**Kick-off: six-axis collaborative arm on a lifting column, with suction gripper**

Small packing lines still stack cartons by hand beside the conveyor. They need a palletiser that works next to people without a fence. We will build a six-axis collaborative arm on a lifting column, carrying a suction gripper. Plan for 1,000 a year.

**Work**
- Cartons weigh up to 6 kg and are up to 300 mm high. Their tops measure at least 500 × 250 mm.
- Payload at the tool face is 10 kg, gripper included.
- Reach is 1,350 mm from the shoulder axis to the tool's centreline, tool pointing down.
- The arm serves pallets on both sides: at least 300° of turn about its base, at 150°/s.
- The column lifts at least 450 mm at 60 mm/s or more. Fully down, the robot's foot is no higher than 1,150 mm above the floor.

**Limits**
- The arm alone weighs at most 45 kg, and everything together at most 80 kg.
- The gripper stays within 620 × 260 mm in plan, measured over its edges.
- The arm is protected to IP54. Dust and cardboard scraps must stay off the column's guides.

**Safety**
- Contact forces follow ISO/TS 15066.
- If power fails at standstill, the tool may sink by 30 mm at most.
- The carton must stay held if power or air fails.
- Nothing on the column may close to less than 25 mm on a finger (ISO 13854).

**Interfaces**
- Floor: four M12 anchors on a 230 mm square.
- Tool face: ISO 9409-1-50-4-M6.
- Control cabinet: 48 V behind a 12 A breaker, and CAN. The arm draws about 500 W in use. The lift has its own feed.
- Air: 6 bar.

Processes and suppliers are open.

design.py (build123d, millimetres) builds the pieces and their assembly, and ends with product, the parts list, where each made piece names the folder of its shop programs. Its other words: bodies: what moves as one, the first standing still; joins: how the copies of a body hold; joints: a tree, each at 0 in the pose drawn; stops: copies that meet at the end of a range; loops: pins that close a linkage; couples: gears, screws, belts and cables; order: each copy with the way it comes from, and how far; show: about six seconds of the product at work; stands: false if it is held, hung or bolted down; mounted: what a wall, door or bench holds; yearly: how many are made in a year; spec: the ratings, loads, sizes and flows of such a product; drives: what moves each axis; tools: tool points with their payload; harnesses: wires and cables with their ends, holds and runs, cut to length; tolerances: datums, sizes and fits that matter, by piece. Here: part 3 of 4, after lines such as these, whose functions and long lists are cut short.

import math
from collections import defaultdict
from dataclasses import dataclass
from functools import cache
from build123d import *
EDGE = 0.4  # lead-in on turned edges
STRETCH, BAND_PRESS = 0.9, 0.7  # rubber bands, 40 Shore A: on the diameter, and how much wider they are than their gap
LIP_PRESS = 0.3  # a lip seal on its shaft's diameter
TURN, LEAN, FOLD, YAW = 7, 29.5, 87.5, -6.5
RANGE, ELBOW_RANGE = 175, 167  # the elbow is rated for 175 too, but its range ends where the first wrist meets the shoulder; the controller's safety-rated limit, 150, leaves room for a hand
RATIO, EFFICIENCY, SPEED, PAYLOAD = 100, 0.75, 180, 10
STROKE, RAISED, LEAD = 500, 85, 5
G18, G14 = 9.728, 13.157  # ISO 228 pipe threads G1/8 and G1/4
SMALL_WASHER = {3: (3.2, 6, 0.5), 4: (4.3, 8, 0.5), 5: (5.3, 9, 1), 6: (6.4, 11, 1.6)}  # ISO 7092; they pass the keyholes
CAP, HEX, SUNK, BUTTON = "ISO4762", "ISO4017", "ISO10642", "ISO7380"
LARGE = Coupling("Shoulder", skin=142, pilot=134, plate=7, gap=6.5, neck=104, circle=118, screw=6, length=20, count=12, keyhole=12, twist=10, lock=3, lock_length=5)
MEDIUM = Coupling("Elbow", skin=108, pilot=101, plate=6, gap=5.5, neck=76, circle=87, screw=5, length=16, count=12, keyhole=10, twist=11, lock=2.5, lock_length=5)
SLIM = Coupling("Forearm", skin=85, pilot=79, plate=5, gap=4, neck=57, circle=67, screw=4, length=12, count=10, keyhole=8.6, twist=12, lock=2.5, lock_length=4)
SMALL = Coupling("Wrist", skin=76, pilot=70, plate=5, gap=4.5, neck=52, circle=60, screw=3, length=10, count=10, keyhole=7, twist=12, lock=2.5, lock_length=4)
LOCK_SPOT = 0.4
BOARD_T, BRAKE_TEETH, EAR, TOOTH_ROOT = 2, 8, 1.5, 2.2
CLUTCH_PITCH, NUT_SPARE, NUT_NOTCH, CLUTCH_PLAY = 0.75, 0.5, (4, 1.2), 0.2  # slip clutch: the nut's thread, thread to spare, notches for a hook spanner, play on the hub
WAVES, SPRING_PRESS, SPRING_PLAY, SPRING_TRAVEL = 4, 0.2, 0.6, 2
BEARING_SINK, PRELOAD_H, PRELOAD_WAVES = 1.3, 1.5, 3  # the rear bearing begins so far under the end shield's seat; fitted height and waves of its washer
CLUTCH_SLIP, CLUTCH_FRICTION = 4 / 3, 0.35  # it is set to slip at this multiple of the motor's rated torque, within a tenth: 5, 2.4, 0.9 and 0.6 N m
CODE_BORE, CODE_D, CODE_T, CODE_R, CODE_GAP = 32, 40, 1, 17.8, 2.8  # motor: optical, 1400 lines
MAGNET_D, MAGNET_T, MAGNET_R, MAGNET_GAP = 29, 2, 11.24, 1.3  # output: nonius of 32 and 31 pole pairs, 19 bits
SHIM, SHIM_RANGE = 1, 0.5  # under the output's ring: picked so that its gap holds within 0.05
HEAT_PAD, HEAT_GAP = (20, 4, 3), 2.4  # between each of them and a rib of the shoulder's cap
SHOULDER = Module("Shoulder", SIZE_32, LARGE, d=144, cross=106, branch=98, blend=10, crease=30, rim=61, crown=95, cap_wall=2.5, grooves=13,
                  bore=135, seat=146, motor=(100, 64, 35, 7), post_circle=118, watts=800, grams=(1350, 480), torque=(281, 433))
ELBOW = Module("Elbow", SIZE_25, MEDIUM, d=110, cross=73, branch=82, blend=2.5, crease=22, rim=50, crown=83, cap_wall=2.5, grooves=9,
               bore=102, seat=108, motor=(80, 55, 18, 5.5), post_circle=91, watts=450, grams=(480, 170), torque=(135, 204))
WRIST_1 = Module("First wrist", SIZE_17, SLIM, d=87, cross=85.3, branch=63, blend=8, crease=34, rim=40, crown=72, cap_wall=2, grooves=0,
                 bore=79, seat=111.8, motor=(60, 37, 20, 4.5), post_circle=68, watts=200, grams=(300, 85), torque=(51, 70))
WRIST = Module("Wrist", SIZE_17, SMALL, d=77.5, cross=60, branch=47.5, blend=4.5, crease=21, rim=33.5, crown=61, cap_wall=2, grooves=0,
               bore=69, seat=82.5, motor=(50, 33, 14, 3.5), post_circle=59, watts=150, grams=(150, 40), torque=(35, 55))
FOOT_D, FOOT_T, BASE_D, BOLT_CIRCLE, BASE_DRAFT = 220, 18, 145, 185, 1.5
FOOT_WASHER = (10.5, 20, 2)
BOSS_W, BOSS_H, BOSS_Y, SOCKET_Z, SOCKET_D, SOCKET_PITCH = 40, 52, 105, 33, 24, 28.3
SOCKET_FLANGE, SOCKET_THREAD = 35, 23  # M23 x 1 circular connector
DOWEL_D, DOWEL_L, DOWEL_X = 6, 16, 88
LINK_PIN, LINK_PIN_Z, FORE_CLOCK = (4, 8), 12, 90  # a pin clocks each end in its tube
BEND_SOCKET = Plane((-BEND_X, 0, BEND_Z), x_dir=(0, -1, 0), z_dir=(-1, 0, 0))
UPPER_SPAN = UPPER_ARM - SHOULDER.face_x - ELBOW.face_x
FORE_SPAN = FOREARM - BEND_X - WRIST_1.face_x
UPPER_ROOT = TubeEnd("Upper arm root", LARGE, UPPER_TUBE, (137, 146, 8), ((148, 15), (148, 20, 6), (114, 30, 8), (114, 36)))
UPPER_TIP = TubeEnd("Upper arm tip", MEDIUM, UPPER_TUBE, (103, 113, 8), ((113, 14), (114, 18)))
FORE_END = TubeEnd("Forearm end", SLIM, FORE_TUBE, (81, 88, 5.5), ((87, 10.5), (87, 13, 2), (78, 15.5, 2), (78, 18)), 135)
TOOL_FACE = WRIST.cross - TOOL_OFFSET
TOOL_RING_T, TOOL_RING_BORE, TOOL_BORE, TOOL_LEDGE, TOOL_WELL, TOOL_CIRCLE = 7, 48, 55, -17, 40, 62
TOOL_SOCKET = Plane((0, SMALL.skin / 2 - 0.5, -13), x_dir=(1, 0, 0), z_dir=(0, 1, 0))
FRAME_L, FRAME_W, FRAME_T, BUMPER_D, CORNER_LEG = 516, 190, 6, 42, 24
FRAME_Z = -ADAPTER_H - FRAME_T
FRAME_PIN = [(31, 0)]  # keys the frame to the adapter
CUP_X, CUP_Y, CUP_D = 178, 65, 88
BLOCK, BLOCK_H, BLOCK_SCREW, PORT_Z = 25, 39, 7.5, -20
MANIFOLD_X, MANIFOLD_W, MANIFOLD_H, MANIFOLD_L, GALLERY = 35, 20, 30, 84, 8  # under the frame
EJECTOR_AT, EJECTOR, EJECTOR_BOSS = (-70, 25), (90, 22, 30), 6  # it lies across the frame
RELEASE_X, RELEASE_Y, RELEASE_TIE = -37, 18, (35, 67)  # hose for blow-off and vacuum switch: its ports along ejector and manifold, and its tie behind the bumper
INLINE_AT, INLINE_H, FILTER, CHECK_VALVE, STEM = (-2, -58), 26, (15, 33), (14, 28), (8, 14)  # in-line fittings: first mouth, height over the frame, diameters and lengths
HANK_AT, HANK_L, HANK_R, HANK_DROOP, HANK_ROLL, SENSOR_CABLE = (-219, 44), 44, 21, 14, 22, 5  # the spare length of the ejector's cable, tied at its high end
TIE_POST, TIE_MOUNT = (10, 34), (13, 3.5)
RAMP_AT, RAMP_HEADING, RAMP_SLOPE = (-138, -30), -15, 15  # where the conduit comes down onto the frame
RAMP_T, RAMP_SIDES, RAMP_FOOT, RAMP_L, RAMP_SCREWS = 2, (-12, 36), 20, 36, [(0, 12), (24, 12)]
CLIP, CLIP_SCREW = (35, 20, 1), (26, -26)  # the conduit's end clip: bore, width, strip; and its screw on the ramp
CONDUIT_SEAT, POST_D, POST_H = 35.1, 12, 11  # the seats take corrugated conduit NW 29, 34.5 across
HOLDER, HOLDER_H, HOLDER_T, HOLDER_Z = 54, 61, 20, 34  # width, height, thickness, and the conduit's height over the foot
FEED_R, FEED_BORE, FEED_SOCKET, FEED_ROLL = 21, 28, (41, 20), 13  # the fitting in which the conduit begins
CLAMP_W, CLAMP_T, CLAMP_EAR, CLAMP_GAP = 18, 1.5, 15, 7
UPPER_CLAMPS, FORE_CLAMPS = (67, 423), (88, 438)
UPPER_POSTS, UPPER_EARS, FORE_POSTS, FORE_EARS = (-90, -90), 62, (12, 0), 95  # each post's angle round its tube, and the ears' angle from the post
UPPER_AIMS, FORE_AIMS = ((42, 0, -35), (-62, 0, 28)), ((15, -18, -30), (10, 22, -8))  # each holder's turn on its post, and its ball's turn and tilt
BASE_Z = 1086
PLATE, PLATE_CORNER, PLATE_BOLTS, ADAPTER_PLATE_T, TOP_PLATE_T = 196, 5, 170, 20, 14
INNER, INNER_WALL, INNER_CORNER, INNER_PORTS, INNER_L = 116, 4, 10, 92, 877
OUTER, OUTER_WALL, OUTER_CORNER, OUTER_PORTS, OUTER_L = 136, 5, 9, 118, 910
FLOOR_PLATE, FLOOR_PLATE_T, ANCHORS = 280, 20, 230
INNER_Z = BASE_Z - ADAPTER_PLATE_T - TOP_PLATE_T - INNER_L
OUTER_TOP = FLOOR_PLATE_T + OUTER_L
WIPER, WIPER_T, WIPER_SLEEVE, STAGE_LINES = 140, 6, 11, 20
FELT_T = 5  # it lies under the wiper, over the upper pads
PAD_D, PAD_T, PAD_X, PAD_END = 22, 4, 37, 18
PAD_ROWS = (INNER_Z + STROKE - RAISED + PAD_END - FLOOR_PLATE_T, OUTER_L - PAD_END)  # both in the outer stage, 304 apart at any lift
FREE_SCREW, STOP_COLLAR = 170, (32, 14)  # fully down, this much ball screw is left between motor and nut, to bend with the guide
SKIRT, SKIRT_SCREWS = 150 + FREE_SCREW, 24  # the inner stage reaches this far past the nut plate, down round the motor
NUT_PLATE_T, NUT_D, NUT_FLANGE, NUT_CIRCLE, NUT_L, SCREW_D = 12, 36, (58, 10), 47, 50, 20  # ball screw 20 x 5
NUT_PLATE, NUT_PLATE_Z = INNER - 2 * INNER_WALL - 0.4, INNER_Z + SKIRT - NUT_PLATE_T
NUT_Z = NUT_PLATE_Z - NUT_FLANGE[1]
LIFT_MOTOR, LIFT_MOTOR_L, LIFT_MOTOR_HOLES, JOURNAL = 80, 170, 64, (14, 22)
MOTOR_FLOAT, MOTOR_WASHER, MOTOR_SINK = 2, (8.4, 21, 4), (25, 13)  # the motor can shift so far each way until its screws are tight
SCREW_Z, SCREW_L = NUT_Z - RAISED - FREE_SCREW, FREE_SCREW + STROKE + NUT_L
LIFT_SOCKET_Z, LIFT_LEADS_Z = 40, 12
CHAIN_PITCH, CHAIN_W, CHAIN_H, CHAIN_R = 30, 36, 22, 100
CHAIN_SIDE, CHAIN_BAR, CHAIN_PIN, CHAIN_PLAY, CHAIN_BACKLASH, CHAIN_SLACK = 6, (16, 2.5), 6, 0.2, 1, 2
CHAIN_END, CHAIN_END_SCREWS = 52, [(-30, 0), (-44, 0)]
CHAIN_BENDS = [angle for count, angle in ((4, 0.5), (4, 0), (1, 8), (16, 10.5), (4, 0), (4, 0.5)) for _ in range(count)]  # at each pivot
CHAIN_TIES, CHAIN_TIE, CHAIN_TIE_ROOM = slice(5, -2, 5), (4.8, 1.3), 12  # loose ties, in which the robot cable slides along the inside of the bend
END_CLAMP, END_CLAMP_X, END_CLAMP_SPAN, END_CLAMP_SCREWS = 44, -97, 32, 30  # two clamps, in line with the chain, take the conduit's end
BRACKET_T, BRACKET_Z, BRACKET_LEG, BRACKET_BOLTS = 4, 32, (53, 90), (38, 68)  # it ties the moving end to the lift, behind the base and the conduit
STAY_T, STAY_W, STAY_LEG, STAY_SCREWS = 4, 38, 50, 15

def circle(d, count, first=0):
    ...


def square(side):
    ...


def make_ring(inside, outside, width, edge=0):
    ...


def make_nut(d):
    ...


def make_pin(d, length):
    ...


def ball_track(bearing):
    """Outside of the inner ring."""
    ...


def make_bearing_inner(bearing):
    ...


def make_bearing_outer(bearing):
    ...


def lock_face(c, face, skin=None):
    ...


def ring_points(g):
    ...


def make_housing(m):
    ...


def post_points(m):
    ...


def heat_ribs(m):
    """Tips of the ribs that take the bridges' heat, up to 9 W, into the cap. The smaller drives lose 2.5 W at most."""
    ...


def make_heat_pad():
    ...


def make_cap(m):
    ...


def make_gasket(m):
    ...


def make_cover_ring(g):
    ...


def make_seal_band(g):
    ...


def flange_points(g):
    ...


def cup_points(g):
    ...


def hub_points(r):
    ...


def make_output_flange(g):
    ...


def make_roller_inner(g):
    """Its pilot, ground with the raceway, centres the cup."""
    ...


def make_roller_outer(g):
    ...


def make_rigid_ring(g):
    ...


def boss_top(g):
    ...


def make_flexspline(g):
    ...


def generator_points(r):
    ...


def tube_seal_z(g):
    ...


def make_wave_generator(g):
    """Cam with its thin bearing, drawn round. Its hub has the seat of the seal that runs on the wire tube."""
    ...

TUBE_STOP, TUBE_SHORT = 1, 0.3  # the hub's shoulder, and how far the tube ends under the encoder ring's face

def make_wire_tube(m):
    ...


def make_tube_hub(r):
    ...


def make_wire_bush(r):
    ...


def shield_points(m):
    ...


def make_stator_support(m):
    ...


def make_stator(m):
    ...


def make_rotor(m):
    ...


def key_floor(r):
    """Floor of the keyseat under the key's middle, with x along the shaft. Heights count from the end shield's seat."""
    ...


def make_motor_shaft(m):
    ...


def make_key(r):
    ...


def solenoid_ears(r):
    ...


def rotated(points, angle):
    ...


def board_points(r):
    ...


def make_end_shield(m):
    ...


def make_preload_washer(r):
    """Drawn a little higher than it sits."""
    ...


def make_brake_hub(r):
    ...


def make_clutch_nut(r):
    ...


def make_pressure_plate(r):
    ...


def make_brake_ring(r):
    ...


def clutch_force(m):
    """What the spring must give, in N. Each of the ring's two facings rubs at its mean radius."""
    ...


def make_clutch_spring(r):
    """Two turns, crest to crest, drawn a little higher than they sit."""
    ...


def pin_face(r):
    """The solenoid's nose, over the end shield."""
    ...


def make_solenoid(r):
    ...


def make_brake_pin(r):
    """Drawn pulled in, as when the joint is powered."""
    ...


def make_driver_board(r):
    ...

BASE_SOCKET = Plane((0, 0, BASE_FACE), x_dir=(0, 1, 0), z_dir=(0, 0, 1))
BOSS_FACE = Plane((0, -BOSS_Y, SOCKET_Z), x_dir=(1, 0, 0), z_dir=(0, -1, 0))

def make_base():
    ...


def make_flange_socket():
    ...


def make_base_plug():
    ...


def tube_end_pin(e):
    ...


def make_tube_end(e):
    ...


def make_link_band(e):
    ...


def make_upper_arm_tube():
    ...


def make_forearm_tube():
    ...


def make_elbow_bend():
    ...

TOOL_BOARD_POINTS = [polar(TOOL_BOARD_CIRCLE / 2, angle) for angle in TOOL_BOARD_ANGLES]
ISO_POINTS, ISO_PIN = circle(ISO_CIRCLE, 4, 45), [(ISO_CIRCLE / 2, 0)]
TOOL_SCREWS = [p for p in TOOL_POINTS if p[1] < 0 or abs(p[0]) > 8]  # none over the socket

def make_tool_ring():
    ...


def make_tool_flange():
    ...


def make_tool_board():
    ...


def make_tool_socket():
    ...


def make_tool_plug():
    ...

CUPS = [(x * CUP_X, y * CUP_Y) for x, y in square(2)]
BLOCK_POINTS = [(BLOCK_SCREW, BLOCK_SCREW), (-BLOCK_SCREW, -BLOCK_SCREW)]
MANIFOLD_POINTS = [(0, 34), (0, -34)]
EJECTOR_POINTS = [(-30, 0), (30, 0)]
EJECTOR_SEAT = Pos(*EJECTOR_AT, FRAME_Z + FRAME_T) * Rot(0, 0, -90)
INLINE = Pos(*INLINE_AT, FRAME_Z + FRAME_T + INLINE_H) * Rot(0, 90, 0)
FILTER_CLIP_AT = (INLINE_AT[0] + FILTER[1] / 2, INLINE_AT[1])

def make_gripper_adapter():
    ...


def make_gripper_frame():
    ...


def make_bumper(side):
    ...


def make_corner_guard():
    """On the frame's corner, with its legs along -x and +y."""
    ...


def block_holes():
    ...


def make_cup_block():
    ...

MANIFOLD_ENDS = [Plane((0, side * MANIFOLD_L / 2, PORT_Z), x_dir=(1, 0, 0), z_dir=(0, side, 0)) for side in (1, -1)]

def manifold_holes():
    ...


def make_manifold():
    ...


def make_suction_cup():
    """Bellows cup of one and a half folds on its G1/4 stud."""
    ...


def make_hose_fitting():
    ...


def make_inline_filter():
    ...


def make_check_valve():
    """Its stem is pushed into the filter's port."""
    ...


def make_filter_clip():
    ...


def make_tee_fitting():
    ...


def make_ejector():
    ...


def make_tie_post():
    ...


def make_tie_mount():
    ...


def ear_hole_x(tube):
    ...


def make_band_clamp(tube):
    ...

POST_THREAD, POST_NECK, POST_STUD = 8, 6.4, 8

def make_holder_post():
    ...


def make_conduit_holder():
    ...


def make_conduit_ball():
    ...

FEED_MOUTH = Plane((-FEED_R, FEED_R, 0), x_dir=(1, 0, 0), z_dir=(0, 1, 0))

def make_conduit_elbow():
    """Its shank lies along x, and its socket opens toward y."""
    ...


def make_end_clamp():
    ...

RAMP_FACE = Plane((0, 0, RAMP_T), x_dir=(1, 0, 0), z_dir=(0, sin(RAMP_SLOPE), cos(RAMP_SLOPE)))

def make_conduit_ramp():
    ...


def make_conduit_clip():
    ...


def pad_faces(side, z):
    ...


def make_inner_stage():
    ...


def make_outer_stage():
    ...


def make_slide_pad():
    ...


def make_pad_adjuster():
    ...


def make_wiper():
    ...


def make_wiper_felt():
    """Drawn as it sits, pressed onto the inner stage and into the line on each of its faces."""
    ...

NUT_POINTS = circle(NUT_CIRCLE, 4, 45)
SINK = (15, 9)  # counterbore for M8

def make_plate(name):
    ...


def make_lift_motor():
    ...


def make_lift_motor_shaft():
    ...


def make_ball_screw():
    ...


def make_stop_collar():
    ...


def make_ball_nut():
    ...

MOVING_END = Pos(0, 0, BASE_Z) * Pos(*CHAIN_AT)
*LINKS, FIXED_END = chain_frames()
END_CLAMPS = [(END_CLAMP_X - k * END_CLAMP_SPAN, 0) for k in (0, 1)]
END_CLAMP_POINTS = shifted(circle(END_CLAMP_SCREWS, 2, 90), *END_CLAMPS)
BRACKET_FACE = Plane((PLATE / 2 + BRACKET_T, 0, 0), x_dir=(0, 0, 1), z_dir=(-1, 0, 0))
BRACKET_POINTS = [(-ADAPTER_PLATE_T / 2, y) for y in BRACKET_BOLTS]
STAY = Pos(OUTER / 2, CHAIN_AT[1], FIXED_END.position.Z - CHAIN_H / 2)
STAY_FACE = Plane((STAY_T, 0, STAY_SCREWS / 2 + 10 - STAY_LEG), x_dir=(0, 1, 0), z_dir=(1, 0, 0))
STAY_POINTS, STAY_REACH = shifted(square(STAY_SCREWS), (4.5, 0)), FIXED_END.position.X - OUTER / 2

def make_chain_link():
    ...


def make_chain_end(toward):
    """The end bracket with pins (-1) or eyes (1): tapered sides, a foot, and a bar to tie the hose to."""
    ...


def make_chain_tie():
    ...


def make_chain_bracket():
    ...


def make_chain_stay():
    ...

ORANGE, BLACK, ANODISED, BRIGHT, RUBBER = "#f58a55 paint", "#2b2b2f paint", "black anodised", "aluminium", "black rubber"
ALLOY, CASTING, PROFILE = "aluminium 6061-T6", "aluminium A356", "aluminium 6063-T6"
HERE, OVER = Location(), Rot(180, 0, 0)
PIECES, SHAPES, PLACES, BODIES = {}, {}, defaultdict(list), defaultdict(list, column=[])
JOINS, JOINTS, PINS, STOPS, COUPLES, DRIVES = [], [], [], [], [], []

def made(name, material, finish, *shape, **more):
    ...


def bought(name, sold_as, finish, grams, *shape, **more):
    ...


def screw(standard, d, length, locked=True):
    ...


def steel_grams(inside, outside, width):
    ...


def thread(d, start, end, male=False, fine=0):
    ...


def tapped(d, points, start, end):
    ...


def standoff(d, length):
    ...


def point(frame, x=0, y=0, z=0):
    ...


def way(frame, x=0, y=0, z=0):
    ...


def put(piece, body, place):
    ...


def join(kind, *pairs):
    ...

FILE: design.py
class Bench:
    """A sub-assembly: its copies are placed in one frame, and fitted in the order in which they are named."""

    def __init__(self, name, frame, body):
        self.name, self.frame, self.body, self.steps = name, frame, body, []

    def step(self, names, side, travel=250, **more):
        side = (0, 0, side) if isinstance(side, int) else side
        self.steps.append({"put": names, **({"from": way(self.frame, *side), "travel": travel} if any(side) else {}), **more})

    def fit(self, piece, side=0, at=HERE, body=None, **more):
        name = put(piece, body or self.body, self.frame * at)
        self.step([name], side, **more)
        return name

    def fasten(self, piece, side, points, z, body=None, face=HERE):
        """A pattern of fasteners whose heads look up (1) or down (-1) from a face."""
        names = [put(piece, body or self.body, self.frame * face * Pos(x, y, z) * Rot(0, 0, math.degrees(math.atan2(y, x))) * (HERE if side > 0 else OVER)) for x, y in points]
        self.step(names, way(face, z=side), 100)
        return names

    def unit(self, side, at, *parts, **more):
        """The parts of one bought unit, each with its body."""
        names = [put(piece, body, self.frame * at) for piece, body in parts]
        self.step(names, side, **more)
        return names

    def mount(self, other, side, **more):
        self.steps.append({"group": other.name, "steps": other.steps})
        self.step(["@" + other.name], side, **more)

    def bearing(self, sizes, side, z, inner_body, outer_body):
        number, bore, outside, width = sizes
        sold_as, grams = f"ball bearing {number}-2RS, {bore} x {outside} x {width}", round(0.0021 * (outside ** 2 - bore ** 2) * width, 1)
        return self.unit(side, Pos(0, 0, z), (bought(f"Bearing {number} inner ring", sold_as, "steel", grams, make_bearing_inner, sizes), inner_body),
                         (bought(f"Bearing {number} outer ring", sold_as, "steel", grams, make_bearing_outer, sizes), outer_body))

    def standing_screws(self, c, face):
        # They stand half a turn loose until the coupling is twisted home
        sizes, ring = SMALL_WASHER[c.screw], circle(c.circle, c.count, c.first)
        washer = bought(f"Coupling washer M{c.screw}", f"small washer ISO 7092, 300 HV, captive on its M{c.screw} screw", "blackened steel", steel_grams(*sizes), make_ring, *sizes, material="steel")
        self.fasten(washer, 1, ring, c.plate, face=face.location)
        self.fasten(screw(HEX, c.screw, c.length), 1, ring, c.grip, face=face.location)

    def couple(self, other, c, face, body, side=1):
        """The heads pass the keyholes, a twist seats them, and the locating screw goes in. Side 1: the newcomer has the keyholes."""
        self.mount(other, way(face, z=side), travel=40, turn={"at": point(face), "axis": way(face, z=1), "angle": -side * c.twist})
        self.fasten(screw(CAP, c.lock, c.lock_length), 1, [(0, 0)], -LOCK_SPOT, body, face * lock_face(c, Plane.XY).location)


def motor_unit(name, m, frame, case, rotor, output):
    g, r, top = m.gear, m.rear, SPEED * RATIO // 6
    unit, shaft_set, shield_set = Bench(f"{name} motor", frame, case), Bench(f"{name} rotor set", frame, rotor), Bench(f"{name} shield set", frame, case)
    motor = f"frameless servo motor {m.motor[0]} x {m.motor[2]}, 48 V {m.watts} W, {m.motor_torque:.2f} N m at {min(round(9.55 * m.watts / m.motor_torque, -2), top):.0f} rpm, {top} rpm at most"
    support = unit.fit(made(f"{m.name} stator support", ALLOY, BRIGHT, make_stator_support, m))
    front = unit.bearing(r.bearing, 1, g.bearing_z, rotor, case)
    stator = unit.fit(bought(f"{m.name} stator", motor, "copper", m.grams[0], make_stator, m), 1, Pos(0, 0, m.stack_z))
    shaft = shaft_set.fit(made(f"{m.name} motor shaft", "steel C45", "steel", make_motor_shaft, m))
    magnets = shaft_set.fit(bought(f"{m.name} rotor", motor, "steel", m.grams[1], make_rotor, m), 1, Pos(0, 0, m.stack_z))
    back = shaft_set.bearing(r.bearing, 1, m.seat - BEARING_SINK, rotor, case)
    unit.mount(shaft_set, 1)
    # The rear bearing slides in the end shield. A wave washer, laid in with grease, holds the shaft on the front bearing against the wave generator's thrust
    shield_set.fit(made(f"{m.name} end shield", ALLOY, BRIGHT, make_end_shield, m), at=Pos(0, 0, m.seat))
    sold_as = "bearing preload wave washer {:g} x {:g} x {:g}, free height {:g}, {} N at {:g}".format(*r.preload, PRELOAD_H)
    washer = bought(f"{r.name} preload washer", sold_as, "steel", steel_grams(*r.preload[:3]), make_preload_washer, r, material="spring steel", flexible=True)
    shield_set.fit(washer, -1, Pos(0, 0, m.seat + r.pocket) * OVER)
    unit.mount(shield_set, 1)
    unit.fasten(screw(CAP, r.post, r.shield_screws[0]), 1, shield_points(m), m.seat + r.shield)
    unit.fasten(standoff(r.post, m.post_length), 1, post_points(m), m.seat + r.shield)
    # Brake wheel and steady bearing are pressed on while the shaft's bare front end stands on the anvil, so that no force passes the balls
    key = bought(f"{r.name} brake key", "parallel key DIN 6885 A {0} x {0} x {1}".format(*r.key), "steel", round(0.007 * r.key[0] ** 2 * r.key[1], 2), make_key, r, material="steel C45")
    unit.fit(key, (1, 0, 0), Pos(0, 0, m.seat) * key_floor(r).location, rotor, travel=10)
    wheel, unit.hub = brake_wheel(name, m, frame * Pos(0, 0, m.seat + r.hub_z), rotor)
    unit.mount(wheel, 1)
    unit.steady = unit.bearing(r.tube_bearing, 1, m.seat + r.shaft_end, output, rotor)
    seal = unit.fit(bought(f"{r.name} shaft seal", f"radial shaft seal {r.bearing[1]} x {r.seal[0]} x {r.seal[1]}", RUBBER, r.seal[1], make_ring, r.bearing[1], *r.seal, EDGE, material="rubber NBR"), -1, Pos(0, 0, g.seal_z))
    generator = unit.fit(bought(f"{g.name} wave generator", gear_set(g), "steel", g.grams[2], make_wave_generator, g), -1, body=rotor)
    unit.fasten(screw(CAP, r.screw, r.screw_length), -1, generator_points(r), g.shaft_z - r.screw, rotor)
    sold_as = "radial shaft seal {} x {} x {}".format(r.tube_bearing[1], *r.tube_seal)  # it keeps the gear's grease out of the hollow shaft
    inner_seal = unit.fit(bought(f"{r.name} tube seal", sold_as, RUBBER, r.tube_seal[1], make_ring, r.tube_bearing[1] - LIP_PRESS, *r.tube_seal, EDGE, material="rubber NBR"), -1, Pos(0, 0, tube_seal_z(g)), rotor)
    join("press", (front[1], support), (front[0], shaft), (back[0], shaft), (magnets, shaft), (seal, support), (unit.hub, shaft), (unit.steady[1], unit.hub), (inner_seal, generator))
    join("glue", (stator, support))
    return unit, shaft, stator, magnets, generator


def gear_set(g):
    return f"strain wave reducer set, size {g.size}, ratio {RATIO}"


def output_unit(name, g, frame, case, output):
    unit, (d, _, _, _) = Bench(f"{name} output bearing", frame, output), g.flange_screws
    sold_as = f"crossed roller bearing, sealed, with a pilot for the cup, {g.bore} x {g.d} x {g.bearing_w}"
    threads = tapped(d, flange_points(g), g.nose_z, g.cup_z) + tapped(g.cup_screws[0], cup_points(g), g.cup_z, g.nose_z)
    unit.unit(0, HERE, (bought(f"{g.name} roller bearing inner ring", sold_as, "steel", g.grams[3], make_roller_inner, g, threads=threads), output),
              (bought(f"{g.name} roller bearing outer ring", sold_as, "steel", g.grams[4], make_roller_outer, g), case))
    cup = unit.fit(bought(f"{g.name} flexspline", gear_set(g), "steel", g.grams[1], make_flexspline, g), 1)
    unit.fasten(screw(CAP, *g.cup_screws[:2]), 1, cup_points(g), boss_top(g))
    return unit, cup


def brake_wheel(name, m, frame, rotor):
    # A torque limiter: the spring squeezes the toothed ring's facings between the hub's cheek and the keyed plate. The ring slips only in a stop from speed.
    # On the bench the facings are run in, the nut is turned until a torque gauge reads the slip torque, and wicking thread lock fixes it
    r, clutch = m.rear, f"{name} clutch"
    unit, lined, (outside, height) = Bench(f"{name} brake wheel", frame, rotor), Bench(f"{name} lined ring", frame * Pos(0, 0, r.wheel_z), clutch), r.spring
    hub = unit.fit(made(f"{r.name} brake hub", "steel C45", "steel", make_brake_hub, r, threads=[thread(r.hub, (0, 0, 0), (0, 0, r.plate_z - 1), True, CLUTCH_PITCH)]))
    ring = lined.fit(made(f"{r.name} brake ring", "wear steel 450 HB", "steel", make_brake_ring, r), at=Rot(0, 0, r.solenoid_angle + 180 / BRAKE_TEETH))
    sizes = r.hub + SPRING_PLAY, r.facing_d, r.facing
    facing = bought(f"{r.name} friction facing", "dry friction facing {:g} x {} x {}, friction {}".format(*sizes, CLUTCH_FRICTION), "dark grey plastic", round(steel_grams(*sizes) / 4, 1), make_ring, *sizes, material="phenolic laminate")
    facings = lined.fit(facing, -1, OVER), lined.fit(facing, 1, Pos(0, 0, r.wheel[1]))
    join("glue", *[(name, ring) for name in facings])
    unit.mount(lined, -1)
    plate = unit.fit(made(f"{r.name} pressure plate", "stainless spring steel 301", "stainless steel", make_pressure_plate, r), -1, Pos(0, 0, r.plate_z))
    sizes = r.hub + SPRING_PLAY, outside, height
    sold_as = f"two-turn wave spring {sizes[0]:g} x {outside:g}, free height {height + SPRING_TRAVEL:g}, {clutch_force(m)} N at {height:g}"
    unit.fit(bought(f"{m.name} clutch spring", sold_as, "steel", round(0.4 * steel_grams(*sizes), 1), make_clutch_spring, r, material="spring steel", flexible=True), -1, Pos(0, 0, r.spring_z))
    unit.fit(made(f"{r.name} clutch nut", "stainless steel 304", "stainless steel", make_clutch_nut, r, threads=[thread(r.hub, (0, 0, 0), (0, 0, r.nut), fine=CLUTCH_PITCH)]), -1, Pos(0, 0, NUT_SPARE))
    JOINTS.append({"name": clutch, "type": "hinge", "on": rotor, "moves": clutch, "at": point(frame, z=r.wheel_z + r.wheel[1] / 2), "axis": way(frame, z=1), "holds_by": [plate, facings[0]]})
    return unit, hub

def joint_module(name, m, frame, case, output, pose, limit=RANGE, flange_angle=0, case_moves=False, board=None):
    """One joint, built and tested on the bench. The flange is drawn turned by flange_angle against the housing."""
    g, r, rotor = m.gear, m.rear, f"{name} rotor"
    unit, turn, seat = Bench(f"{name} module", frame, case), Rot(0, 0, flange_angle), Pos(0, 0, m.seat)
    unit.size, unit.output, unit.flange_frame = m, output, frame * turn
    unit.housing = unit.fit(made(f"{m.name} housing", CASTING, ORANGE, make_housing, m))
    bearing, cup = output_unit(name, g, frame * turn, case, output)
    PLACES[f"{g.name} roller bearing outer ring"][-1] = frame
    unit.mount(bearing, -1)
    unit.fit(bought(f"{g.name} circular spline", gear_set(g), "steel", g.grams[0], make_rigid_ring, g), 1)
    motor, shaft, unit.stator, magnets, generator = motor_unit(name, m, frame, case, rotor, output)
    unit.mount(motor, 1)
    unit.fasten(screw(CAP, *g.ring_screws[:2]), -1, ring_points(g), g.screw_z)
    band = unit.fit(made(f"{g.name} sealing band", "rubber NBR", RUBBER, make_seal_band, g), -1, Pos(0, 0, g.front) * OVER)
    unit.fit(made(f"{g.name} cover ring", "acetal (POM)", "black plastic", make_cover_ring, g), -1, Pos(0, 0, g.front - g.band[2]) * OVER)
    unit.fit(made(f"{g.name} output flange", "aluminium 7075-T6", ANODISED, make_output_flange, g), -1, turn, output)
    unit.fasten(screw(CAP, *g.flange_screws[:2]), -1, flange_points(g), g.flange_screws[0] + 0.5, output, turn)

    axis = {"type": "hinge", "at": point(frame, z=g.cup_z - g.bearing_w / 3), "axis": way(frame, z=1)}
    on, moves = (output, case) if case_moves else (case, output)
    JOINTS.extend([{"name": name, "on": on, "moves": moves, **axis, "range": [-limit - pose, limit - pose]}, {"name": rotor, "on": case, "moves": rotor, **axis, "at": point(frame, z=m.stack_z)}])

    bush = bought(f"{r.name} wire bush", f"rubber grommet {r.tube_bore} x {r.bundle}", "white rubber", 0.4, make_wire_bush, r, material="silicone")
    tube_set = Bench(f"{name} wire tube set", frame * turn, output)
    disc = tube_set.fit(made(f"{r.name} tube hub", ALLOY, BRIGHT, make_tube_hub, r))
    tube = tube_set.fit(made(f"{m.name} wire tube", "stainless steel 304", "stainless steel", make_wire_tube, m), 1, Pos(0, 0, TUBE_STOP))
    unit.front_bush = tube_set.fit(bush, -1, OVER)
    unit.mount(tube_set, -1)
    unit.fasten(screw(CAP, r.screw, r.screw_length), -1, hub_points(r), r.disc[2] - r.disc[1], output, turn)
    join("press", (unit.front_bush, tube))
    join("press", (band, unit.housing))  # stretched on; band and cover ring are pushed back while the coupling is tightened
    join("glue", (tube, disc), (motor.steady[0], tube))

    mount, brake = seat * Pos(0, 0, r.shield) * Rot(0, 0, r.solenoid_angle), f"pin brake solenoid, 48 V to pull in and 16 V to hold, spring applied, {r.solenoid[3]} mm pin"
    pin_frame = frame * mount * pin_face(r).location
    unit.solenoid = put(bought(f"{r.name} brake solenoid", brake, "zinc steel", round(math.prod(r.solenoid[:3]) / 150), make_solenoid, r), case, frame * mount)
    pin = put(bought(f"{r.name} brake pin", brake, "steel", round(r.solenoid[3] ** 2 / 10, 1), make_brake_pin, r), f"{name} brake pin", pin_frame)
    unit.step([unit.solenoid, pin], 1)
    unit.fasten(screw(CAP, r.screw, r.screw_length), 1, solenoid_ears(r), EAR, face=mount)

    code, magnet = (CODE_BORE, CODE_D, CODE_T), (r.tube_bearing[1], MAGNET_D, MAGNET_T)
    fast = unit.fit(bought("Motor encoder ring", "reflective optical code ring {} x {}, 1400 lines and index".format(*code), "stainless steel", steel_grams(*code), make_ring, *code), 1, seat * Pos(0, 0, r.code_z), rotor)
    unit.fasten(standoff(r.board_screw, r.board_z - r.shield), 1, board_points(r), m.seat + r.shield)
    # A depth gauge, laid across the standoffs, reads the steady bearing's inner ring; the shim is picked to suit, and the output's ring is bonded down on it
    sizes = r.tube_bearing[1], round(ball_track(r.tube_bearing) - 0.1, 1), SHIM
    sold_as = f"shim ring for a bearing's inner ring, {sizes[0]} x {sizes[1]:g}, from a set {SHIM - SHIM_RANGE:g} to {SHIM + SHIM_RANGE:g} thick in steps of 0.05"
    unit.fit(bought(f"{r.name} encoder shim", sold_as, "steel", steel_grams(*sizes), make_ring, *sizes, material="steel"), 1, seat * Pos(0, 0, r.magnet_z - SHIM), output)
    slow = unit.fit(bought(f"{r.name} output encoder ring", "absolute magnetic encoder ring {} x {}, nonius tracks of 32 and 31 pole pairs".format(*magnet), "dark grey plastic", round(0.75 * steel_grams(*magnet)), make_ring, *magnet),
                    1, seat * Pos(0, 0, r.magnet_z), output)
    join("glue", (fast, motor.hub), (slow, tube))
    unit.board = unit.fit(made(f"{board or r.name} driver board", "FR4", "green plastic", make_driver_board, r), 1, seat * Pos(0, 0, r.board_z))
    unit.fasten(screw(CAP, r.board_screw, 5), 1, board_points(r), m.seat + r.board_z + BOARD_T)
    unit.rear_bush = unit.fit(bush, 1, seat * Pos(0, 0, r.board_z + BOARD_T))
    join("press", (unit.rear_bush, unit.board))
    unit.standing_screws(m.side, m.socket)

    JOINTS.append({"name": f"{name} brake", "type": "slide", "on": case, "moves": f"{name} brake pin", "at": point(pin_frame), "axis": way(pin_frame, z=1), "range": [0, r.solenoid[4]], "holds_by": [unit.solenoid, pin]})
    STOPS.extend({"joint": f"{name} brake", "at": end, "between": [pin, unit.solenoid]} for end in (0, r.solenoid[4]))
    COUPLES.append({"follows": rotor, "drive": name, "ratio": RATIO if case_moves else -RATIO, "between": [generator, cup], "unit": True})
    DRIVES.append({"joint": name, "by": [unit.stator, magnets], "rated": m.torque[0], "peak": m.torque[1], "speed": SPEED, "brake": True})
    return unit


def close_cap(line, unit):
    m = unit.size
    up = way(unit.frame, z=1)
    line.fit(made(f"{m.name} cap gasket", "foam", RUBBER, make_gasket, m), up, unit.frame * m.slant().location, unit.body, travel=70)
    lid = Bench(f"{unit.name} cap set", unit.frame, unit.body)
    cap = lid.fit(made(f"{m.name} cap", "aluminium A380", BLACK, make_cap, m))
    for tip in heat_ribs(m):
        pad = bought("Thermal pad", "self-adhesive thermal pad {} x {} x {}, 6 W/mK".format(*HEAT_PAD), "grey rubber", 0.7, make_heat_pad, material="silicone")
        join("glue", (lid.fit(pad, -1, tip, travel=40), cap))
    line.mount(lid, up, travel=70)
    line.fasten(screw(CAP, m.rear.post, 8), 1, post_points(m), m.recess_z, unit.body, unit.frame)


def lifting_column():
    unit, sleeve = Bench("lifting column", HERE, "carriage"), Bench("outer stage set", HERE, "column")
    m8, pad = screw(CAP, 8, 25), made("Slide pad", "acetal (POM)", "white plastic", make_slide_pad)
    adjuster = made("Pad adjuster", "free-cutting steel 11SMnPb30", "zinc steel", make_pad_adjuster)
    unit.fit(made("Inner stage", PROFILE, "anodised aluminium", make_inner_stage), at=Pos(0, 0, INNER_Z))
    sleeve.fit(made("Outer stage", PROFILE, "anodised aluminium", make_outer_stage), at=Pos(0, 0, FLOOR_PLATE_T))
    # From outside, opposite adjusters are set in turn to an even gap and 0.5 N m, about 300 N a pad, under medium thread lock: no play is left, and wear is taken up the same way
    for face in (face for z in PAD_ROWS for face in pad_faces(OUTER - 2 * OUTER_WALL, FLOOR_PLATE_T + z)):
        join("press", *zip(*[sleeve.fasten(piece, -1, circle(2 * PAD_X, 2), 0, face=face.location) for piece in (adjuster, pad)]))
    sold_as = f"ball screw {SCREW_D} x {LEAD} with flanged nut"
    spindle = put(bought("Ball screw", sold_as, "steel", 1650, make_ball_screw, threads=tapped(8, [(0, 0)], SCREW_L, SCREW_L - 20)), "lift screw", Pos(0, 0, SCREW_Z))
    nut = put(bought("Ball nut", sold_as, "steel", 350, make_ball_nut), "carriage", Pos(0, 0, NUT_Z))
    screw_set = Bench("ball screw set", HERE, "lift screw")
    screw_set.step([spindle, nut], 0)
    stop = screw_set.fit(bought("Stop washer", "thick washer 8.4 x 30 x 5", "zinc steel", 25, make_ring, 8.4, 30, 5), 1, Pos(0, 0, SCREW_Z + SCREW_L))
    screw_set.fasten(screw(CAP, 8, 20), 1, [(0, 0)], SCREW_Z + SCREW_L + 5)
    screw_set.fit(made("Nut plate", ALLOY, BRIGHT, make_plate, "Nut plate"), 1, Pos(0, 0, NUT_PLATE_Z), "carriage", travel=STROKE)
    screw_set.fasten(screw(CAP, 6, 20), -1, NUT_POINTS, NUT_Z, "carriage")
    cross_pin, low = bought("Cross pin", "ISO2338 5x30", "steel", None, make_pin, 5, 30), SCREW_Z + FREE_SCREW - STOP_COLLAR[1]
    collar = screw_set.fit(bought("Stop collar", "set collar DIN 705 B, {} x {} x {}".format(SCREW_D, *STOP_COLLAR), "zinc steel", 52, make_stop_collar, material="steel"), -1, Pos(0, 0, low))
    join("press", (screw_set.fit(cross_pin, (1, 0, 0), Pos(-15, 0, low + STOP_COLLAR[1] / 2) * Rot(0, 90, 0), travel=40), collar))
    motor = "servo gearmotor 48 V 400 W, 3:1, with brake, absolute encoder and thrust bearing"
    case = put(bought("Lift motor", motor, BLACK, 2900, make_lift_motor, threads=tapped(8, square(LIFT_MOTOR_HOLES), 0, 14)), "column", Pos(0, 0, FLOOR_PLATE_T))
    shaft = put(bought("Lift motor shaft", motor, "steel", 290, make_lift_motor_shaft), "lift screw", Pos(0, 0, SCREW_Z))
    screw_set.step([case, shaft], -1)
    pin = screw_set.fit(cross_pin, (1, 0, 0), Pos(-15, 0, SCREW_Z - JOURNAL[1] / 2) * Rot(0, 90, 0), "lift screw", travel=40)
    join("press", (pin, shaft))
    unit.mount(screw_set, -1, travel=SCREW_L + SKIRT)
    for face in pad_faces(INNER, NUT_PLATE_Z + NUT_PLATE_T / 2):
        unit.fasten(screw(BUTTON, 6, 16), 1, circle(SKIRT_SCREWS, 2), 0, face=face.location)
    unit.fit(made("Floor plate", ALLOY, BRIGHT, make_plate, "Floor plate"), -1, body="column")
    unit.mount(sleeve, 1, travel=1100)
    unit.fasten(m8, -1, square(OUTER_PORTS), SINK[1], "column")
    # The motor is screwed down last, with the pads set and the lift fully down: the nut and the ball screw have then drawn it into line with the guide
    unit.fasten(bought("Motor washer", "thick washer DIN 7349, {} x {} x {}".format(*MOTOR_WASHER), "zinc steel", steel_grams(*MOTOR_WASHER), make_ring, *MOTOR_WASHER, material="steel"), -1, square(LIFT_MOTOR_HOLES), MOTOR_SINK[1], "column")
    unit.fasten(screw(CAP, 8, 20), -1, square(LIFT_MOTOR_HOLES), MOTOR_SINK[1] - MOTOR_WASHER[2], "column")
    unit.fit(bought("Lift socket", "M23 flange socket for motor, brake and encoder", "nickel steel", 60, make_flange_socket), (1, 0, 0), LIFT_SOCKET, "column")
    unit.fasten(screw(CAP, 3, 8), 1, square(SOCKET_PITCH), 3, "column", LIFT_SOCKET)
    felt = bought("Wiper felt", f"ring of wool felt, {FELT_T} thick, its opening cut 1 small", "grey rubber", 3, make_wiper_felt, material="felt", flexible=True)
    join("glue", (unit.fit(felt, 1, Pos(0, 0, OUTER_TOP - FELT_T), "column"), "Outer stage-1"))  # glue doesn't hold on the wiper's acetal
    unit.fit(made("Wiper", "acetal (POM)", "black plastic", make_wiper), 1, Pos(0, 0, OUTER_TOP), "column")
    unit.fasten(bought("Spacer sleeve", f"steel spacer sleeve 8.4 x {WIPER_SLEEVE} x {WIPER_T}", "zinc steel", 1.9, make_ring, 8.4, WIPER_SLEEVE, WIPER_T, material="steel"), 1, square(OUTER_PORTS), OUTER_TOP, "column")
    unit.fasten(screw(BUTTON, 8, 20), 1, square(OUTER_PORTS), OUTER_TOP + WIPER_T, "column")
    low = INNER_Z + INNER_L
    unit.fit(made("Top plate", ALLOY, BRIGHT, make_plate, "Top plate"), 1, Pos(0, 0, low))
    unit.fasten(m8, 1, square(INNER_PORTS), low + TOP_PLATE_T - SINK[1])
    plate = unit.fit(made("Adapter plate", ALLOY, BRIGHT, make_plate, "Adapter plate"), 1, Pos(0, 0, low + TOP_PLATE_T))
    unit.fasten(screw(CAP, 8, 35), 1, square(PLATE_BOLTS), BASE_Z - SINK[1])
    unit.fasten(bought("Nut M8", "ISO4032 M8", "blackened steel", None, make_nut, 8), -1, square(PLATE_BOLTS), low)
    join("press", *[(name, plate) for name in unit.fasten(dowel(), 1, [(DOWEL_X, 0), (-DOWEL_X, 0)], BASE_Z - DOWEL_L / 2)])

    axis = {"on": "column", "at": [0, 0, SCREW_Z], "axis": [0, 0, 1]}
    JOINTS.extend([{"name": "lift", "type": "slide", "moves": "carriage", **axis, "range": [-RAISED, STROKE - RAISED]}, {"name": "lift screw", "type": "hinge", "moves": "lift screw", **axis}])
    STOPS.extend([{"joint": "lift", "at": -RAISED, "between": [nut, collar]}, {"joint": "lift", "at": STROKE - RAISED, "between": [nut, stop]}])
    COUPLES.append({"follows": "lift screw", "drive": "lift", "ratio": -360 / LEAD, "between": [spindle, nut], "unit": True})
    DRIVES.append({"joint": "lift", "by": [case, shaft], "rated": 3000, "peak": 6000, "speed": 75, "brake": True})
    return unit


def dowel():
    # An m6 pin in an H7 hole, like the lift's cross pin; both are drawn at nominal size
    return bought("Dowel", f"ISO2338 {DOWEL_D}x{DOWEL_L}", "steel", None, make_pin, DOWEL_D, DOWEL_L)


def holder():
    return bought("Conduit holder", f"conduit support with ball seat and M{POST_THREAD} brass insert, NW 29", "black plastic", 25, make_conduit_holder, material="PA6", threads=tapped(POST_THREAD, [(0, 0)], 0, POST_STUD + 0.3))


def nut_m5():
    return bought("Nut M5", "ISO4032 M5", "stainless steel", None, make_nut, 5)


def energy_chain(line):
    """The stay goes onto the column; the chain is snapped together, gets its bracket and end clamps, and is screwed to lift and stay."""
    m5 = screw(BUTTON, 5, 12)
    line.fit(made("Chain stay", "mild steel S235", "zinc steel", make_chain_stay), (1, 0, 0), STAY, "column")
    line.fasten(screw(CAP, 4, 10), 1, STAY_POINTS, 0, "column", STAY * STAY_FACE.location)

    unit, sold_as = Bench("energy chain", HERE, "carriage"), f"closed energy chain with snap-on lids, {CHAIN_W} x {CHAIN_H}, pitch {CHAIN_PITCH}, bend radius {CHAIN_R}, {len(LINKS)} links with end brackets"
    top, foot = CHAIN_H / 2 + BRACKET_T, CHAIN_H / 2 - CHAIN_BAR[1]
    unit.moving = unit.fit(bought("Chain moving end", sold_as, "black plastic", 15, make_chain_end, -1, material="PA6"), at=MOVING_END)
    piece, bodies = bought("Chain link", sold_as, "black plastic", 11, make_chain_link, material="PA6"), [f"chain link {k + 1}" for k in range(len(LINKS))]
    unit.links = [unit.fit(piece, 0, at, body, in_place="opened") for at, body in zip(LINKS, bodies)]  # the eyes are sprung over the pins
    unit.fixed = unit.fit(bought("Chain fixed end", sold_as, "black plastic", 15, make_chain_end, 1, material="PA6"), 0, FIXED_END, "column", in_place="opened")
    tie = bought("Chain tie", f"cable tie {CHAIN_TIE[0]} x 200, cut off", "black plastic", 1.2, make_chain_tie, material="PA6")
    for at, body, name in list(zip(LINKS, bodies, unit.links))[CHAIN_TIES]:
        join("tie", (unit.fit(tie, 0, at * Pos(CHAIN_PITCH / 2, 0), body, in_place="tied"), name))
    unit.fit(made("Chain bracket", "mild steel S235", BLACK, make_chain_bracket), 1, BASE)
    unit.fasten(m5, 1, CHAIN_END_SCREWS, top, face=MOVING_END)
    unit.fasten(nut_m5(), -1, CHAIN_END_SCREWS, foot, face=MOVING_END)
    clamp = bought("Conduit end clamp", "conduit end clamp with lid and two M4 brass inserts, NW 29", "black plastic", 22, make_end_clamp, material="PA6", threads=tapped(4, circle(END_CLAMP_SCREWS, 2), 0, 8))
    seats = [MOVING_END * Pos(x, y, CHAIN_H / 2) * Rot(0, 0, -90) * OVER for x, y in END_CLAMPS]
    clamps = [unit.fit(clamp, -1, seat, travel=50) for seat in seats]
    unit.fasten(screw(BUTTON, 4, 10), 1, END_CLAMP_POINTS, top, face=MOVING_END)
    at = MOVING_END * Pos(END_CLAMPS[1][0] - HOLDER_T / 2 - 1, 0, (CHAIN_H - END_CLAMP) / 2) * Rot(FEED_ROLL, 0, 0)
    fitting = unit.fit(bought("Conduit elbow", "90 degree conduit fitting NW 29 with plain shank", "black plastic", 40, make_conduit_elbow, material="PA6"), (-1, 0, 0), at, travel=70)
    join("clamp", *[(name, fitting) for name in clamps])
    unit.feed, unit.shank = (fitting, at * Pos(FEED_MOUTH.offset(2 + FEED_SOCKET[1] / 2).origin)), at
    line.mount(unit, (1, 0, 0), travel=150)
    line.fasten(screw(CAP, 6, 16), -1, BRACKET_POINTS, 0, face=BASE * BRACKET_FACE.location)
    line.fasten(m5, 1, rotated(CHAIN_END_SCREWS, 180), CHAIN_H / 2 + STAY_T, "column", FIXED_END)
    line.fasten(nut_m5(), -1, rotated(CHAIN_END_SCREWS, 180), foot, "column", FIXED_END)

    # The upper run hangs on the carriage, the rest stands on the column, and the pivot at which the bend begins closes the loop
    bodies, closing = ["carriage", *bodies, "column"], CHAIN_BENDS.index(max(CHAIN_BENDS))
    for k, (at, angle) in enumerate(zip((*LINKS, FIXED_END), CHAIN_BENDS)):
        side = 1 if k < closing else -1
        (on, moves), pivot = bodies[k:k + 2][::side], {"at": point(at), "axis": [0, side, 0]}
        if k == closing:
            PINS.append({"between": [on, moves], **pivot})
        else:
            JOINTS.append({"name": moves, "type": "hinge", "on": on, "moves": moves, **pivot, "range": [-CHAIN_BACKLASH - angle, round(math.degrees(CHAIN_PITCH / CHAIN_R)) - angle]})
    return unit


def link(name, frame, span, ends, make_tube, clamps, posts, ears, aims):
    """A tube bonded onto two keyhole ends, with its conduit clamps. The holders' frames have y along the conduit."""
    unit, tube = Bench(f"{name} set", frame, name), ends[0].tube
    pipe = unit.fit(made(f"{name.capitalize()} tube", ALLOY, ORANGE, make_tube), at=Pos(0, 0, ends[0].shoulder))
    unit.holders = []
    for z, side, outward, (swivel, turn, tilt) in zip(clamps, (-1, 1), posts, aims):
        clamp = Bench(f"{name} clamp at {z}", frame * Pos(0, 0, z) * Rot(0, 0, outward + ears), name)
        post_at = Rot(0, 0, -ears) * Plane((tube[0] / 2 + CLAMP_T, 0, 0), x_dir=(0, 1, 0), z_dir=(1, 0, 0)).location
        band = clamp.fit(made(f"{name.capitalize()} clamp", "stainless steel 304", "stainless steel", make_band_clamp, tube))
        post = clamp.fit(made("Holder post", "stainless steel 304", "stainless steel", make_holder_post), way(post_at, z=1), post_at, travel=30)
        unit.mount(clamp, side)
        ear = Pos(0, 0, z) * Rot(0, 0, outward + ears) * Pos(ear_hole_x(tube), 0) * Rot(90, 0, 0)
        unit.fasten(screw(CAP, 5, 16), 1, [(0, 0)], CLAMP_GAP / 2 + CLAMP_T, face=ear)
        unit.fasten(nut_m5(), -1, [(0, 0)], -CLAMP_GAP / 2 - CLAMP_T, face=ear)
        seat = Pos(0, 0, z) * Rot(0, 0, outward + ears) * post_at * Pos(0, 0, POST_H) * Rot(0, 0, swivel)
        aim = seat * Pos(0, 0, HOLDER_Z) * Rot(0, 0, turn) * Rot(tilt, 0, 0)
        block = unit.fit(holder(), way(seat, z=1), seat, travel=30)
        ball = unit.fit(bought("Conduit ball", "split ball insert for conduit holder, NW 29", "black plastic", 12, make_conduit_ball, material="PA6"), way(seat, y=side), aim * Rot(90, 0, 0), travel=40)
        unit.holders.append((ball, frame * aim))
        join("weld", (post, band))  # projection weld
        join("clamp", (band, pipe))
        join("snap", (ball, block))
    for e, at, side in zip(ends, (HERE, Pos(0, 0, span) * OVER), (-1, 1)):
        at = at * Rot(0, 0, FORE_CLOCK if e is FORE_END and side > 0 else 0)
        end = unit.fit(made(e.name, ALLOY, ORANGE, make_tube_end, e), side, at)
        face = at * tube_end_pin(e).face.location
        pin = unit.fit(bought("Clocking pin", "ISO2338 {}x{}".format(*LINK_PIN), "steel", None, make_pin, *LINK_PIN), way(face, z=1), face * Pos(0, 0, -LINK_PIN[1]), travel=20)
        band = unit.fit(made(f"{e.name} band", "rubber NBR", RUBBER, make_link_band, e), side, at * Pos(0, 0, e.coupling.plate - BAND_PRESS))
        join("glue", (end, pipe))
        join("press", (pin, pipe))
        join("press", (band, end))  # stretched on once the coupling is tight
    return unit


def tool_end():
    unit = Bench("tool end", TOOL, "tool")
    unit.fit(made("Tool flange", ALLOY, ANODISED, make_tool_flange))
    unit.fit(bought("Tool socket", "M8 panel socket, 8 pins, with leads", "nickel steel", 6, make_tool_socket, threads=[thread(8, (0, 0, 0), (0, 0, -6), True, 1), thread(8, (0, 0, 3.5), (0, 0, 10), True, 1)]), (0, 1, 0), TOOL_SOCKET.location)
    unit.fit(made("Tool board", "FR4", "green plastic", make_tool_board), 1, Pos(0, 0, TOOL_LEDGE))
    unit.fasten(screw(CAP, 2, 5), 1, TOOL_BOARD_POINTS, TOOL_LEDGE + BOARD_T)
    unit.fit(made("Tool ring", ALLOY, ANODISED, make_tool_ring), 1)
    unit.fasten(screw(SUNK, 2.5, 12), 1, TOOL_SCREWS, -0.15)
    unit.standing_screws(SMALL, Plane.XY)
    return unit


def suction_gripper():
    unit, top, m5 = Bench("suction gripper", GRIPPER, "tool"), FRAME_Z + FRAME_T, screw(CAP, 5, 12)
    port = [thread(G18, (0, 0, 0), (0, 0, -6), True)]
    fitting = bought("Hose fitting", "push-in fitting G1/8 for 8 mm hose", "nickel steel", 12, make_hose_fitting, threads=port)
    frame = unit.fit(made("Gripper frame", ALLOY, BRIGHT, make_gripper_frame), at=Pos(0, 0, FRAME_Z))
    # The ejector goes on drawing when the 24 V fail. Its blow-off and its switch reach the cups by a hose of their own, past the check valve
    sold_as = "vacuum ejector with silencer and 24 V solenoid valves, suction normally open, at most 120 l/min of free air; blow-off and vacuum switch on a separate port"
    ejector = unit.fit(bought("Ejector", sold_as, "black plastic", 110, make_ejector, threads=tapped(5, EJECTOR_POINTS, 0, 8)), 1, EJECTOR_SEAT)
    unit.fasten(m5, -1, EJECTOR_POINTS, -FRAME_T, face=EJECTOR_SEAT)
    mount = bought("Tie mount", "self-adhesive cable tie mount {0} x {0}".format(*TIE_MOUNT), "black plastic", 0.3, make_tie_mount, material="ABS")
    unit.tie = EJECTOR_SEAT * Pos(10 - EJECTOR[0] / 2, 0, EJECTOR[2])
    unit.hose_tie = Pos(*RELEASE_TIE, top)
    join("glue", (unit.fit(mount, 1, unit.tie), ejector), (unit.fit(mount, 1, unit.hose_tie * Rot(0, 0, 90)), frame))
    insert = {"material": "PA6", "threads": tapped(5, [(0, 0)], 0, 8)}
    unit.fit(bought("Tie post", f"stand-off cable tie mount, {TIE_POST[1]} high, with M5 brass insert", "black plastic", 4, make_tie_post, **insert), 1, Pos(*HANK_AT, top))
    unit.fasten(m5, -1, [HANK_AT], FRAME_Z)
    snap = unit.fit(bought("Filter clip", f"pipe clip {FILTER[0]} mm with M5 brass insert", "black plastic", 5, make_filter_clip, **insert), 1, Pos(*FILTER_CLIP_AT, top))
    unit.fasten(m5, -1, [FILTER_CLIP_AT], FRAME_Z)
    unit.filter = unit.fit(bought("In-line filter", "in-line vacuum filter, push-in for 8 mm hose", "black plastic", 8, make_inline_filter), (-1, 0, 0), INLINE, travel=30)
    unit.valve = unit.fit(bought("In-line check valve", "in-line vacuum check valve, 8 mm stem and push-in for 8 mm hose", "black plastic", 8, make_check_valve), (1, 0, 0), INLINE * Pos(0, 0, FILTER[1]), travel=20)
    join("clamp", (snap, unit.filter))
    join("press", (unit.valve, unit.filter))
    at = Pos(MANIFOLD_X, 0, FRAME_Z)
    header = Bench("manifold set", GRIPPER * at, "tool")
    header.fit(made("Vacuum manifold", ALLOY, BRIGHT, make_manifold))
    unit.inlet, unit.release = [header.fit(fitting, (1, 0, 0), place, travel=20) for place in manifold_holes()[-1].places]
    tee = bought("Tee fitting", "push-in swivel branch tee G1/8 for 8 mm hose", "light grey plastic", 20, make_tee_fitting, threads=port)
    unit.tees = [header.fit(tee, tuple(end.z_dir), end.location, travel=20) for end in MANIFOLD_ENDS]
    unit.mount(header, -1)
    unit.fasten(screw(CAP, 5, 16), 1, MANIFOLD_POINTS, FRAME_T, face=at)
    unit.ports = []
    for x, y in CUPS:
        at = Pos(x, y, FRAME_Z) * Rot(0, 0, 180 * (x > 0))
        unit.fit(made("Cup block", ALLOY, BRIGHT, make_cup_block), -1, at)
        unit.fasten(screw(CAP, 5, 16), 1, BLOCK_POINTS, FRAME_T, face=at)
        unit.ports.append(unit.fit(fitting, way(at, x=1), at * block_holes()[-1].face.location, travel=20))
        unit.fit(bought("Suction cup", f"bellows suction cup {CUP_D - 8} mm, G1/4", RUBBER, 85, make_suction_cup, material="rubber NBR", threads=[thread(G14, (0, 0, 0), (0, 0, 8), True)]), -1, at * Pos(0, 0, -BLOCK_H))
    at, seat = Pos(*RAMP_AT, top) * Rot(0, 0, RAMP_HEADING), RAMP_FACE.location * Pos(0, CLIP_SCREW[1])
    anchor = Bench("conduit anchor", GRIPPER * at, "tool")
    anchor.fit(made("Conduit ramp", "stainless steel 304", "stainless steel", make_conduit_ramp))
    clip = bought("Conduit clip", "P-clip DIN 3016, {} x {}, black coated".format(*CLIP), "blackened steel", 24, make_conduit_clip, material="steel")
    unit.clip = anchor.fit(clip, way(seat, z=1), seat, travel=30), anchor.frame * seat * Pos(0, 0, CLIP[0] / 2 + CLIP[2])
    anchor.fasten(screw(CAP, 5, 10), 1, [CLIP_SCREW], 2 * CLIP[2], face=RAMP_FACE.location)
    anchor.fasten(nut_m5(), -1, [CLIP_SCREW], -RAMP_T, face=RAMP_FACE.location)
    unit.mount(anchor, 1)
    unit.fasten(screw(CAP, 5, 16), 1, RAMP_SCREWS, RAMP_T, face=at)
    unit.fasten(nut_m5(), -1, RAMP_SCREWS, -FRAME_T, face=at)
    for angle in (0, 90, 180, 270):
        name, length, across = ("Short bumper", FRAME_W, FRAME_L) if angle % 180 else ("Long bumper", FRAME_L, FRAME_W)
        at = Rot(0, 0, angle) * Pos(0, -across / 2, FRAME_Z + FRAME_T / 2)
        join("glue", (unit.fit(made(name, "foam", "#f7e04a plastic", make_bumper, length), way(at, y=-1), at, travel=50), frame))
        guard = bought("Corner guard", f"foam corner guard for round edge profile {BUMPER_D}", "#f7e04a plastic", 12, make_corner_guard, material="foam")
        join("glue", (unit.fit(guard, way(at, 1, -1), at * Pos(length / 2, 0), travel=50), frame))
    return unit


BASE, LIFT_SOCKET = Pos(0, 0, BASE_Z), pad_faces(OUTER, FLOOR_PLATE_T + LIFT_SOCKET_Z)[0].location
J1 = BASE * BASE_SOCKET.location * Rot(0, 0, TURN)
J2 = J1 * SHOULDER.socket.location * Rot(0, 0, -LEAN)
UPPER = J2 * SHOULDER.socket.location
J3 = UPPER * Pos(0, 0, UPPER_SPAN) * OVER * ELBOW.socket.location.inverse()
BEND = J3 * Rot(0, 0, -FOLD)
FORE = BEND * BEND_SOCKET.location
J4 = FORE * Pos(0, 0, FORE_SPAN) * OVER * Rot(0, 0, FORE_CLOCK) * WRIST_1.socket.location.inverse()
LEVEL = 90 - LEAN - FOLD
J5 = J4 * Rot(0, 0, LEVEL) * WRIST.socket.location.inverse()
J6 = J5 * Rot(0, 0, -90) * WRIST.socket.location.inverse()
TOOL = J6 * Rot(0, 0, YAW)
GRIPPER = TOOL * Pos(0, 0, TOOL_FACE)

line = Bench("robot", HERE, "carriage")
line.mount(lifting_column(), 0)
foot = Bench("base set", BASE, "carriage")
foot.fit(made("Base", CASTING, BLACK, make_base))
base_thread = {"d": SOCKET_THREAD, "pitch": 1, "from": [0, 0, 7], "to": [0, 0, 16]}
foot.fit(bought("Base socket", "M23 flange socket with 400 mm leads, 48 V 30 A and CAN, screen to its shell", "nickel steel", 60, make_flange_socket, threads=[{"male": True, **base_thread}]), (0, -1, 0), BOSS_FACE.location)
foot.fasten(screw(CAP, 3, 8), 1, square(SOCKET_PITCH), 3, face=BOSS_FACE.location)
foot.standing_screws(LARGE, BASE_SOCKET)
line.mount(foot, 1)

line.fasten(bought("Washer M10", "ISO7089 M10", "blackened steel", None, make_ring, *FOOT_WASHER), 1, circle(BOLT_CIRCLE, 4, 45), BASE_Z + FOOT_T - 1)
line.fasten(screw(CAP, 10, 35), 1, circle(BOLT_CIRCLE, 4, 45), BASE_Z + FOOT_T - 1 + FOOT_WASHER[2])

base = joint_module("base", SHOULDER, J1, "shoulder", "carriage", TURN, flange_angle=-TURN, case_moves=True)
shoulder = joint_module("shoulder", SHOULDER, J2, "upper arm", "shoulder", -LEAN, flange_angle=LEAN, case_moves=True)
upper_arm = link("upper arm", UPPER, UPPER_SPAN, (UPPER_ROOT, UPPER_TIP), make_upper_arm_tube, UPPER_CLAMPS, UPPER_POSTS, -UPPER_EARS, UPPER_AIMS)
elbow = joint_module("elbow", ELBOW, J3, "upper arm", "forearm", -FOLD, ELBOW_RANGE, -FOLD, board="Elbow")
bend = Bench("elbow bend set", BEND, "forearm")
bend.fit(made("Elbow bend", CASTING, ORANGE, make_elbow_bend))
bend.standing_screws(MEDIUM, Plane.XY)
bend.standing_screws(SLIM, BEND_SOCKET)
forearm = link("forearm", FORE, FORE_SPAN, (FORE_END, FORE_END), make_forearm_tube, FORE_CLAMPS, FORE_POSTS, -FORE_EARS, FORE_AIMS)
wrist_1 = joint_module("wrist 1", WRIST_1, J4, "forearm", "wrist link 1", LEVEL, flange_angle=LEVEL)
wrist_2 = joint_module("wrist 2", WRIST, J5, "wrist link 1", "wrist link 2", -90, flange_angle=-90)
wrist_3 = joint_module("wrist 3", WRIST, J6, "wrist link 2", "tool", YAW, flange_angle=YAW, board="Last wrist")
UNITS = (base, shoulder, elbow, wrist_1, wrist_2, wrist_3)

line.couple(base, LARGE, base.flange_frame, "carriage")
line.couple(shoulder, LARGE, shoulder.flange_frame, "shoulder")
line.couple(upper_arm, LARGE, UPPER, "upper arm")
line.couple(elbow, MEDIUM, J3 * ELBOW.socket.location, "upper arm", -1)
line.couple(bend, MEDIUM, BEND, "forearm", -1)
line.couple(forearm, SLIM, FORE, "forearm")
line.couple(wrist_1, SLIM, J4 * WRIST_1.socket.location, "forearm", -1)
line.couple(wrist_2, SMALL, wrist_1.flange_frame, "wrist link 1", -1)
line.couple(wrist_3, SMALL, wrist_2.flange_frame, "wrist link 2", -1)
line.couple(tool_end(), SMALL, TOOL, "tool", -1)
for module in UNITS:
    close_cap(line, module)

adapter = Bench("adapter set", GRIPPER, "tool")
spacer = adapter.fit(made("Gripper adapter", ALLOY, ANODISED, make_gripper_adapter))
join("press", (spacer, adapter.fit(dowel(), 1, Pos(*ISO_PIN[0], -9))), (spacer, adapter.fit(dowel(), -1, Pos(*FRAME_PIN[0], FRAME_Z))))
line.mount(adapter, -1)
gripper = suction_gripper()
line.mount(gripper, -1)
line.fasten(screw(CAP, 6, 55), -1, ISO_POINTS, FRAME_Z, "tool", GRIPPER)
line.fit(bought("Tool plug", "M8 cable plug, 8 pins", "black plastic", 6, make_tool_plug, threads=[thread(8, (0, 0, 3.5), (0, 0, 10), fine=1)]), way(TOOL, y=1), TOOL * TOOL_SOCKET.location, "tool", travel=20)
chain = energy_chain(line)
line.fit(bought("Base plug", "M23 cable plug with screen clamp, 48 V 30 A and CAN", "nickel steel", 110, make_base_plug, threads=[{"male": False, **base_thread}]), (0, -1, 0), BASE * BOSS_FACE.location)

# ---------------------------------------------------------------- wiring
# 48 V bus: from the control box (left out), which has a 12 A breaker, a 1 F buffer behind it, and the braking resistor; 10.5 A in use, 20 A at peaks.
#   The controller shares this among the axes: an axis gives its full torque or its top speed, not both at once, and the wrists draw 4 A together.
#   Base plug, then from board to board, with the twisted CAN pair: AWG16 as far as the elbow, AWG20 behind its 5 A fuse, AWG24 behind the last wrist's 2 A fuse.
# Stop button: its safety relay in the control box cuts the 48 V behind the buffer with one channel, and shorts the CAN pair with the other. Either drops every brake without the controllers:
#   a monoflop on each board opens the brake's second switch 20 ms after the pair falls silent, even while a moving axis feeds the bus; under 40 V the 12 V goes, and with it all gate drive.
# Each driver board: motor on J5 (0.18 N m/A, wrists 0.15: 21, 10, 4.5 and 3.2 A by size; 32, 15, 6.2 and 4.9 A at peak torque, on terminals for 32, 17.5 and 10 A),
#   both encoders read on the board, 12 V 0.6 A from the bus for the gate drivers, and 5 V and 3.3 V from that.
#   Brake on J6, through two switches in series: 48 V for 0.2 s (0.15 A), then chopped to a third (0.8 W, wrists 0.4 W).
# Tool board: a 1.5 A fuse, 24 V 0.8 A, four digital lines and two analogue inputs at the tool socket; they work the ejector's two valves and read its vacuum switch.
# Lift motor with its brake and encoder: a drive in the control box, by a cable of its own. Air, 6 bar: from the cell's 20 l tank (left out), by the hose in the conduit.

HARNESSES = []
FREE = {  # free lengths round each board: motor, brake, power and CAN from the shaft, power and CAN from the branch
    SHOULDER: (46, 15, 32, 38, 49, 50), ELBOW: (45, 15, 33, 38, 41, 45), WRIST_1: (55, 14, 20, 24, 31, 33), WRIST: (31, 14, 20, 24, 29, 31)}
TRUNK, TWISTED = 16, {"cover": "twisted"}
TWIST_SLACK, HOSE = 1.03, ("black PU hose 8x5", 8)
TOOL_PINS = {"GND": "white", "+24V": "brown", "IO0": "green", "IO1": "yellow", "IO2": "grey", "IO3": "pink", "AI0": "blue", "AI1": "red"}


def points(frame, *places):
    return [point(frame, *place) for place in places]
